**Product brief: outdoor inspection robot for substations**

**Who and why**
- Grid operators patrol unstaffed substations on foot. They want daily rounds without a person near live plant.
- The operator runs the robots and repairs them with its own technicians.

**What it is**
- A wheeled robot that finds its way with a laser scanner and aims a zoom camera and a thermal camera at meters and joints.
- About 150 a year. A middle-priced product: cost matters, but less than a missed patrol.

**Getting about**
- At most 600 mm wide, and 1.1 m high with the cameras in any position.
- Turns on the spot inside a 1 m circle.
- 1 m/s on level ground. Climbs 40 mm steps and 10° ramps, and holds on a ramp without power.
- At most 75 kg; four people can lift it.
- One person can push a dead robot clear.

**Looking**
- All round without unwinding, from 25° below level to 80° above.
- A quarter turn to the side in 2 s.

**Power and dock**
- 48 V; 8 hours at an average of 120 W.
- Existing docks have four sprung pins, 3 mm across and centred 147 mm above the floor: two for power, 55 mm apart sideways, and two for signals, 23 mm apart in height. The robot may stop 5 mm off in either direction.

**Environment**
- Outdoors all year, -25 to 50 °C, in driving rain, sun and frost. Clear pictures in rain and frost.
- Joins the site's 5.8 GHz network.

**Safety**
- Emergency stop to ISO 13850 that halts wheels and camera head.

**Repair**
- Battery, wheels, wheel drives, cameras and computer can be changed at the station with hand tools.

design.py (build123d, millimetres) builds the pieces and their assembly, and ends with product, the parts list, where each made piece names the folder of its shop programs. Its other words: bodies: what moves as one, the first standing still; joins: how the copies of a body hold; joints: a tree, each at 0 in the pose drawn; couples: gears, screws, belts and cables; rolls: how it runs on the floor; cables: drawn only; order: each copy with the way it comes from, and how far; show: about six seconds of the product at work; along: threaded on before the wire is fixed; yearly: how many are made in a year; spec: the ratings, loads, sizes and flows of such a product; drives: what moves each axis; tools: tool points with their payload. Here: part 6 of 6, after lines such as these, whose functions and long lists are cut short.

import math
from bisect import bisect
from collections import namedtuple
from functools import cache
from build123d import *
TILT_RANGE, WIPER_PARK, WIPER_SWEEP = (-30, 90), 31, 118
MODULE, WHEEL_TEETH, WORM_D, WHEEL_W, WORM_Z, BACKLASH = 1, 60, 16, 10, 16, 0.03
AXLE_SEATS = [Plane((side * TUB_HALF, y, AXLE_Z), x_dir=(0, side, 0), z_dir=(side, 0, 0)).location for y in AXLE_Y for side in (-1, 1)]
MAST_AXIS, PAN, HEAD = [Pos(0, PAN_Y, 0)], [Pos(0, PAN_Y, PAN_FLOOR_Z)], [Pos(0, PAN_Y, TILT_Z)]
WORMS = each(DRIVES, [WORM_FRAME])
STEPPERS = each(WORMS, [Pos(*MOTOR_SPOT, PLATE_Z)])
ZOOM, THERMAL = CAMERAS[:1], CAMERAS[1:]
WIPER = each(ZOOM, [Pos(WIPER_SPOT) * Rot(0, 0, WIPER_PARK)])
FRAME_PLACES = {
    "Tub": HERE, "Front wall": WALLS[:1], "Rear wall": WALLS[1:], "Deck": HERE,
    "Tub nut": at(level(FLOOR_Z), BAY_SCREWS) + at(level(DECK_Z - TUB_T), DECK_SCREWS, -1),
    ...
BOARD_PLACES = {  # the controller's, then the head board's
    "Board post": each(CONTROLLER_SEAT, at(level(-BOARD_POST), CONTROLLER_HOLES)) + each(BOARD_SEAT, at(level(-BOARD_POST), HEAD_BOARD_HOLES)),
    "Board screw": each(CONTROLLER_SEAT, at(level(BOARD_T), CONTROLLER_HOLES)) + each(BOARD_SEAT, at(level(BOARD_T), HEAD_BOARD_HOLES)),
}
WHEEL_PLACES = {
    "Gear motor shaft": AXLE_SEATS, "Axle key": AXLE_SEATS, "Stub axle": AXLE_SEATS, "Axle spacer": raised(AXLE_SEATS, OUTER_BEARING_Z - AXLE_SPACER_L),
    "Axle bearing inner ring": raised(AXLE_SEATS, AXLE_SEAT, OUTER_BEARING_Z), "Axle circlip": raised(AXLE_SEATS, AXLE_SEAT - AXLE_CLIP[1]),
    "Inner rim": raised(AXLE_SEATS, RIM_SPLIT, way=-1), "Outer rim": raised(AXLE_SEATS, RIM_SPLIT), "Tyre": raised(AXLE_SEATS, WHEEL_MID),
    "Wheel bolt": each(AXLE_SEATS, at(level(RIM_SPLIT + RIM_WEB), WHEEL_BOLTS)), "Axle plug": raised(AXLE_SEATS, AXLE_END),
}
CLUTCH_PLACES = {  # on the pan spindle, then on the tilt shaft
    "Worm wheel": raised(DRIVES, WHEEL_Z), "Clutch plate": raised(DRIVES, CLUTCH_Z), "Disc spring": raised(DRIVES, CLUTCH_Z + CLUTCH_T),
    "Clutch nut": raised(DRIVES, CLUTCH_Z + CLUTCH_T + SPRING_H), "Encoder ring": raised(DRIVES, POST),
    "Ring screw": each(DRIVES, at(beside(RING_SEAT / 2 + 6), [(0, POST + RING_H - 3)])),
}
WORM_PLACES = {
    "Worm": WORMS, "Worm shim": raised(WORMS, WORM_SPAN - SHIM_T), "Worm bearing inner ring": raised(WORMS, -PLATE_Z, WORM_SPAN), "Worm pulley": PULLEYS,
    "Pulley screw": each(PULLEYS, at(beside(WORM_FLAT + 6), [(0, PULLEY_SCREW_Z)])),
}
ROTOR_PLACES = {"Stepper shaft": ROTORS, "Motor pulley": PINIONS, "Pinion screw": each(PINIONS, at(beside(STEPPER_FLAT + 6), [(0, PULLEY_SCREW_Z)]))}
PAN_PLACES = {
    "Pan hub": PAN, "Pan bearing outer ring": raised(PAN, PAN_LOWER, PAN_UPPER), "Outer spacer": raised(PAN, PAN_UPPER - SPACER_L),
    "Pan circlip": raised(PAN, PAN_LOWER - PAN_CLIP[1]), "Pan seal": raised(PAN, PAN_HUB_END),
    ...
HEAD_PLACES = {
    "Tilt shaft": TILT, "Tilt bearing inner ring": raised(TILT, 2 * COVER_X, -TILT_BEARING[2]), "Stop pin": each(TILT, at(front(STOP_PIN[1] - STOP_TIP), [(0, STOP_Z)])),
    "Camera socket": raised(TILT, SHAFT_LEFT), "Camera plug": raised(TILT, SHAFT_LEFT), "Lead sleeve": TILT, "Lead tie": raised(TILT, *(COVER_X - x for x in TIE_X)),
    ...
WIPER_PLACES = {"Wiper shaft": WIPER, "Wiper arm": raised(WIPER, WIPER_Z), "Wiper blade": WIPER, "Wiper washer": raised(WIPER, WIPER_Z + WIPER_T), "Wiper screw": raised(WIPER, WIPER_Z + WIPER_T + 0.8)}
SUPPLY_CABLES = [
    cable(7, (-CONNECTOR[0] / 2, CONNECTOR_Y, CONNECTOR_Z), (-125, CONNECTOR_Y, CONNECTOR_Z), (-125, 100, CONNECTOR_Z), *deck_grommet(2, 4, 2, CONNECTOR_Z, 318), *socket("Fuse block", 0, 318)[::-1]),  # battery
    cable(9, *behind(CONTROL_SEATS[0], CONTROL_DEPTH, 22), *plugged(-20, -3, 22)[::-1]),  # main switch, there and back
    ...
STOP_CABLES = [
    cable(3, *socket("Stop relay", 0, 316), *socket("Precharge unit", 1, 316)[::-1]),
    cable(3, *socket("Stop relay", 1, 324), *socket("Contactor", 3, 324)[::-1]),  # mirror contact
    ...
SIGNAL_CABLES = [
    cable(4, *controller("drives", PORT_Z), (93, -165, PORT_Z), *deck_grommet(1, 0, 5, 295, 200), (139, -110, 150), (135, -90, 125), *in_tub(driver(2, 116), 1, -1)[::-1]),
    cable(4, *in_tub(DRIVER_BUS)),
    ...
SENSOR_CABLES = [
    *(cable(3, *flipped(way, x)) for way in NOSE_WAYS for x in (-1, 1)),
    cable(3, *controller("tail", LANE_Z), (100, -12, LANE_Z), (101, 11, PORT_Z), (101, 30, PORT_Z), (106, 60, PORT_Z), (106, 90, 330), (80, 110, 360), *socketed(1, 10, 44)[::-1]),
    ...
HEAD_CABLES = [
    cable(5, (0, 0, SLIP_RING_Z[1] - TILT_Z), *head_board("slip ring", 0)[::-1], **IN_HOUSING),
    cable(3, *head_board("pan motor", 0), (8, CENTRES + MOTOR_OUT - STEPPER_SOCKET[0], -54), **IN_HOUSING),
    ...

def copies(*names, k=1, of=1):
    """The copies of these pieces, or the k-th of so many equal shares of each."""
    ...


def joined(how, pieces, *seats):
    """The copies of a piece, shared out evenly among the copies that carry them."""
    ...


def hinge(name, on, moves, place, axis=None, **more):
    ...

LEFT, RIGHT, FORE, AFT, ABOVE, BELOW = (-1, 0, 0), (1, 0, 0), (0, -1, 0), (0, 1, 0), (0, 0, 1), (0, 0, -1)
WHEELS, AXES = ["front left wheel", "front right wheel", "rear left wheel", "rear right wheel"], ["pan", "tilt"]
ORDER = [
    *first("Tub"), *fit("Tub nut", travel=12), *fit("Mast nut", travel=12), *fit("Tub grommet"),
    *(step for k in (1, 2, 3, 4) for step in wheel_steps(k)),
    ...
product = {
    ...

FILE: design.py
    "bodies": {  # a worm wheel is listed with its shaft, though only its clutch holds it there
        "frame": copies(*FRAME_PLACES) + copies(*BOARD_PLACES, *CLUTCH_PLACES, k=1, of=2),
        **{wheel: copies(*WHEEL_PLACES, k=k, of=4) for k, wheel in enumerate(WHEELS, 1)},
        "pan housing": copies(*PAN_PLACES) + copies(*BOARD_PLACES, k=2, of=2),
        "head": copies(*HEAD_PLACES) + copies(*CLUTCH_PLACES, k=2, of=2),
        **{f"{axis} {part}": copies(*places, k=k, of=2) for k, axis in enumerate(AXES, 1) for part, places in (("worm", WORM_PLACES), ("rotor", ROTOR_PLACES))},
        "wiper": copies(*WIPER_PLACES),
    },
    "joins": [  # clinch nuts, keys and the inner rings on the worms are drawn at the size of their seats, without their overlap
        *joined("press", "Tub nut", "Tub"), *joined("press", "Mast nut", "Tub"), *joined("press", "Wall nut", "Front wall", "Rear wall"), *joined("press", "Deck nut", "Deck"),
        *joined("press", "Unit nut", "Deck"), *joined("press", "Post nut", "Front wall"), *joined("press", "Flange nut", "Rear wall"), *joined("press", "Tray nut", "Electronics tray"),
        *joined("press", "Bracket nut", "Scanner bracket"), *joined("press", "Battery nut", "Rear wall"), *joined("press", "Battery tray nut", "Battery tray"), *joined("press", "Lid nut", "Electronics lid"),
        *joined("glue", "Roof dam", "Body shell"), *joined("glue", "Foot seal", "Pan base"), *joined("press", "Antenna sleeve", "Antenna"), *joined("press", "Door insert", "Body shell"),
        *(join for name in ("Nose seal", "Tail seal", "Outlet louvre", "Grip") for join in joined("glue", name, "Body shell")), *joined("glue", "Filter fan", "Turret back"),
        *joined("glue", "Left seam seal", "Turret front"), *joined("glue", "Right seam seal", "Turret front"), *joined("press", "Scanner dowel", "Mast tube"), *joined("snap", "Shell plug", "Shell socket"),
        *joined("weld", "Mast foot", "Mast beam"), *joined("weld", "Mast beam", "Mast tube"), *joined("press", "Head dowel", "Mast head"), *joined("press", "Head plug", "Head socket"),
        *joined("glue", "Sonar", "Body shell"), *joined("glue", "Speaker", "Turret back"), *joined("glue", "Front sonar", "Nose panel"), *joined("glue", "Drop ranger", "Left pod", "Right pod"),
        *joined("press", "Axle bearing inner ring", "Stub axle"), *joined("press", "Axle seal", "Axle housing"),
        *joined("press", "Axle key", "Gear motor shaft"), *joined("press", "Axle plug", "Stub axle"), *joined("press", "Tyre", "Inner rim"), *joined("press", "Tyre", "Outer rim"),
        *joined("press", "Pan seal", "Pan hub"), *joined("glue", "Floor gasket", "Pan floor"), *joined("glue", "Tilt pad", "Pan housing"), *joined("press", "Cover dowel", "Pan floor"), *joined("press", "Carrier dowel", "Pan floor", "Right cover"),
        *joined("press", "Worm bearing inner ring", "Worm"), *joined("press", "Tilt bearing inner ring", "Tilt shaft"),
        *joined("press", "Tilt seal", "Left cover", "Right cover"), *joined("press", "Stop pin", "Tilt shaft"), *joined("press", "Camera plug", "Camera socket"),
        *joined("press", "Lead sleeve", "Tilt shaft"), *joined("tie", "Lead tie", "Lead sleeve"),
        *joined("press", "Stop post", "Right cover"), *joined("press", "Stop buffer", "Stop post"), *joined("clamp", "Left arm", "Tilt shaft"), *joined("clamp", "Right arm", "Tilt shaft"),
        *joined("glue", "Link tube", "Zoom housing"), *joined("glue", "Link tube", "Thermal housing"), *joined("press", "Lead bush", "Link tube"), *joined("glue", "Head lamp", "Zoom face"),
        *joined("glue", "Microphone", "Microphone holder"), *joined("press", "Wiper blade", "Wiper arm"),
    ],
    "joints": [
        *(hinge(wheel, "frame", wheel, seat, RIGHT) for wheel, seat in zip(WHEELS, AXLE_SEATS)),
        hinge("pan", "frame", "pan housing", PAN[0]),
        hinge("tilt", "pan housing", "head", HEAD[0], LEFT, range=TILT_RANGE),
        *(hinge(f"{axis} {part}", "pan housing", f"{axis} {part}", frames[k]) for k, axis in enumerate(AXES) for part, frames in (("worm", WORMS), ("rotor", STEPPERS))),
        hinge("wiper", "head", "wiper", WIPER[0], range=(0, WIPER_SWEEP)),
    ],
    "couples": [  # listed from the axis back to the motor; in truth the rotor drives the worm, and the worm the wheel
        *({"follows": f"{axis} worm", "drive": axis, "ratio": way * WHEEL_TEETH, "between": [f"Worm-{k}", f"Worm wheel-{k}"]} for k, axis, way in zip((1, 2), AXES, (1, -1))),
        *({"follows": f"{axis} rotor", "drive": f"{axis} worm", "between": [f"Motor pulley-{k}", f"Worm pulley-{k}"], "belt": f"Belt-{k}"} for k, axis in enumerate(AXES, 1)),
    ],
    "drives": [  # a wheel's motor gives 0.48 N m at 3.7 A and 1.05 at 8.2 A, through 30:1 at 90 %
        *({"joint": wheel, "by": [f"Gear motor-{k}", f"Gear motor shaft-{k}"], "rated": 12, "peak": 28, "speed": 600, "brake": True} for k, wheel in enumerate(WHEELS, 1)),
        {"joint": "pan", "by": ["Stepper motor-1", "Stepper shaft-1"], "rated": 5.5, "peak": 15, "speed": 60},
        {"joint": "tilt", "by": ["Stepper motor-2", "Stepper shaft-2"], "rated": 9, "peak": 15, "speed": 30},
        {"joint": "wiper", "by": ["Wiper servo-1", "Wiper shaft-1"], "rated": 0.3, "peak": 0.35, "speed": 180},
    ],
    "rolls": {"along": FORE, "wheels": [[wheel, f"Tyre-{k}"] for k, wheel in enumerate(WHEELS, 1)]},
    "tools": [{"on": "Zoom face-1", "at": list(ZOOM[0].position), "payload_kg": 0}],  # the cameras are its only payload, and are drawn
    # 48 V: battery, 25 A on 2.5 mm2, through its connector, the fuse block and the main switch; charged through the power contacts, 8 A, which the pack frees when the signal contacts meet the dock.
    #   In frost its heater runs first, from the dock, until the cells pass 5 C; on patrol it holds them above 0 C with 15 W at -25 C. The pack tells the controller its charge and warmth by CAN, and docking by a contact.
    # 48 V drive rail: precharge unit and contactor, 20 A, to four servo drivers of 10 A peak in a chain; each feeds its motor's phases, brake and encoder by one cable; CAN bus and safe torque off from the controller.
    # 24 V: converter, 6 A, to the controller board; from there to the computer, the stop relay, the switch (radio and scanner by PoE) and, 2 A, the head's logic.
    # 24 V head motor rail: through a contact of the stop relay and a 2 A fuse to the slip ring, and on to both stepper drivers (1.2 A a phase) and the wiper's bridge.
    # 12 V: converter, 3 A, to the controller board; from there to both fans and, with RS-485, to inertial unit, junction box (rangers and nose sonars) and the shell's chain of six sonars; the lamps are switched.
    # Shell: main switch, stop and reset buttons, service socket, sonar chain and lamps all pass the one plug on the mast.
    # Stop: the button, or the brake release's contact, opens the relay. Its three contacts drop the contactor, take the drivers' safe torque off input away and cut the head motor rail; the spring brakes close.
    #   The reset button closes it again only if the contactor's mirror contact shows it open; the precharge unit then fills the drivers through 47 ohm before it lets the contactor close.
    #   The contactor's coil, 24 V 2 W, is fed through the stop relay's 6 A contact and the precharge unit's 3 A contact in series, so that either drops it.
    # Head: both 24 V rails, RS-485 and Ethernet pass head plug and slip ring to the head board, which drives both steppers and reads both encoders (3.3 V), and run on through a coil of
    #   drag-chain cable round the tilt shaft, the sealed socket and plug in its end, and the outside loop.
    #   The tilt pad's contact blocks the tilt driver's upward steps on the head board, which then turns the tilt back.
    #   The camera board makes 12 V, 2 A, for both cameras, the camera switch and the lamps (12 W), and drives the wiper; the switch joins both cameras to the one Ethernet link.
    #   It hands 24 V, 0.5 A, on to the two window heaters. A pane's rim loses 0.14 W/K to the housing, so 6 W lift the middle of the quartz about 24 K over a windy air and the germanium 36 K; the thermostats open at 40 C.
    #   The microphone hangs on the zoom camera, the speaker on the computer.
    "cables": SUPPLY_CABLES + STOP_CABLES + SIGNAL_CABLES + SENSOR_CABLES + HEAD_CABLES,
    "order": ORDER,
    "show": [
        {"move": {"roll": 500}, "seconds": 1.2},
        {"move": {"pan": 70, "tilt": 35}, "seconds": 1.2}, {"light": True, "seconds": 0.3},
        {"move": {"wiper": WIPER_SWEEP}, "seconds": 0.7}, {"move": {"wiper": 0}, "seconds": 0.7},
        {"move": {"pan": -70, "tilt": 70}, "seconds": 2.4}, {"move": {"pan": 0, "tilt": 0, "roll": 900}, "seconds": 2.4},
    ],
    "spec": {"grams": 60000, "volts": 48, "watts": 120, "run_hours": 8, "use": "vehicle, outdoor", "celsius": [-25, 50], "hot": dict.fromkeys(copies("Window heater"), 40)},
}
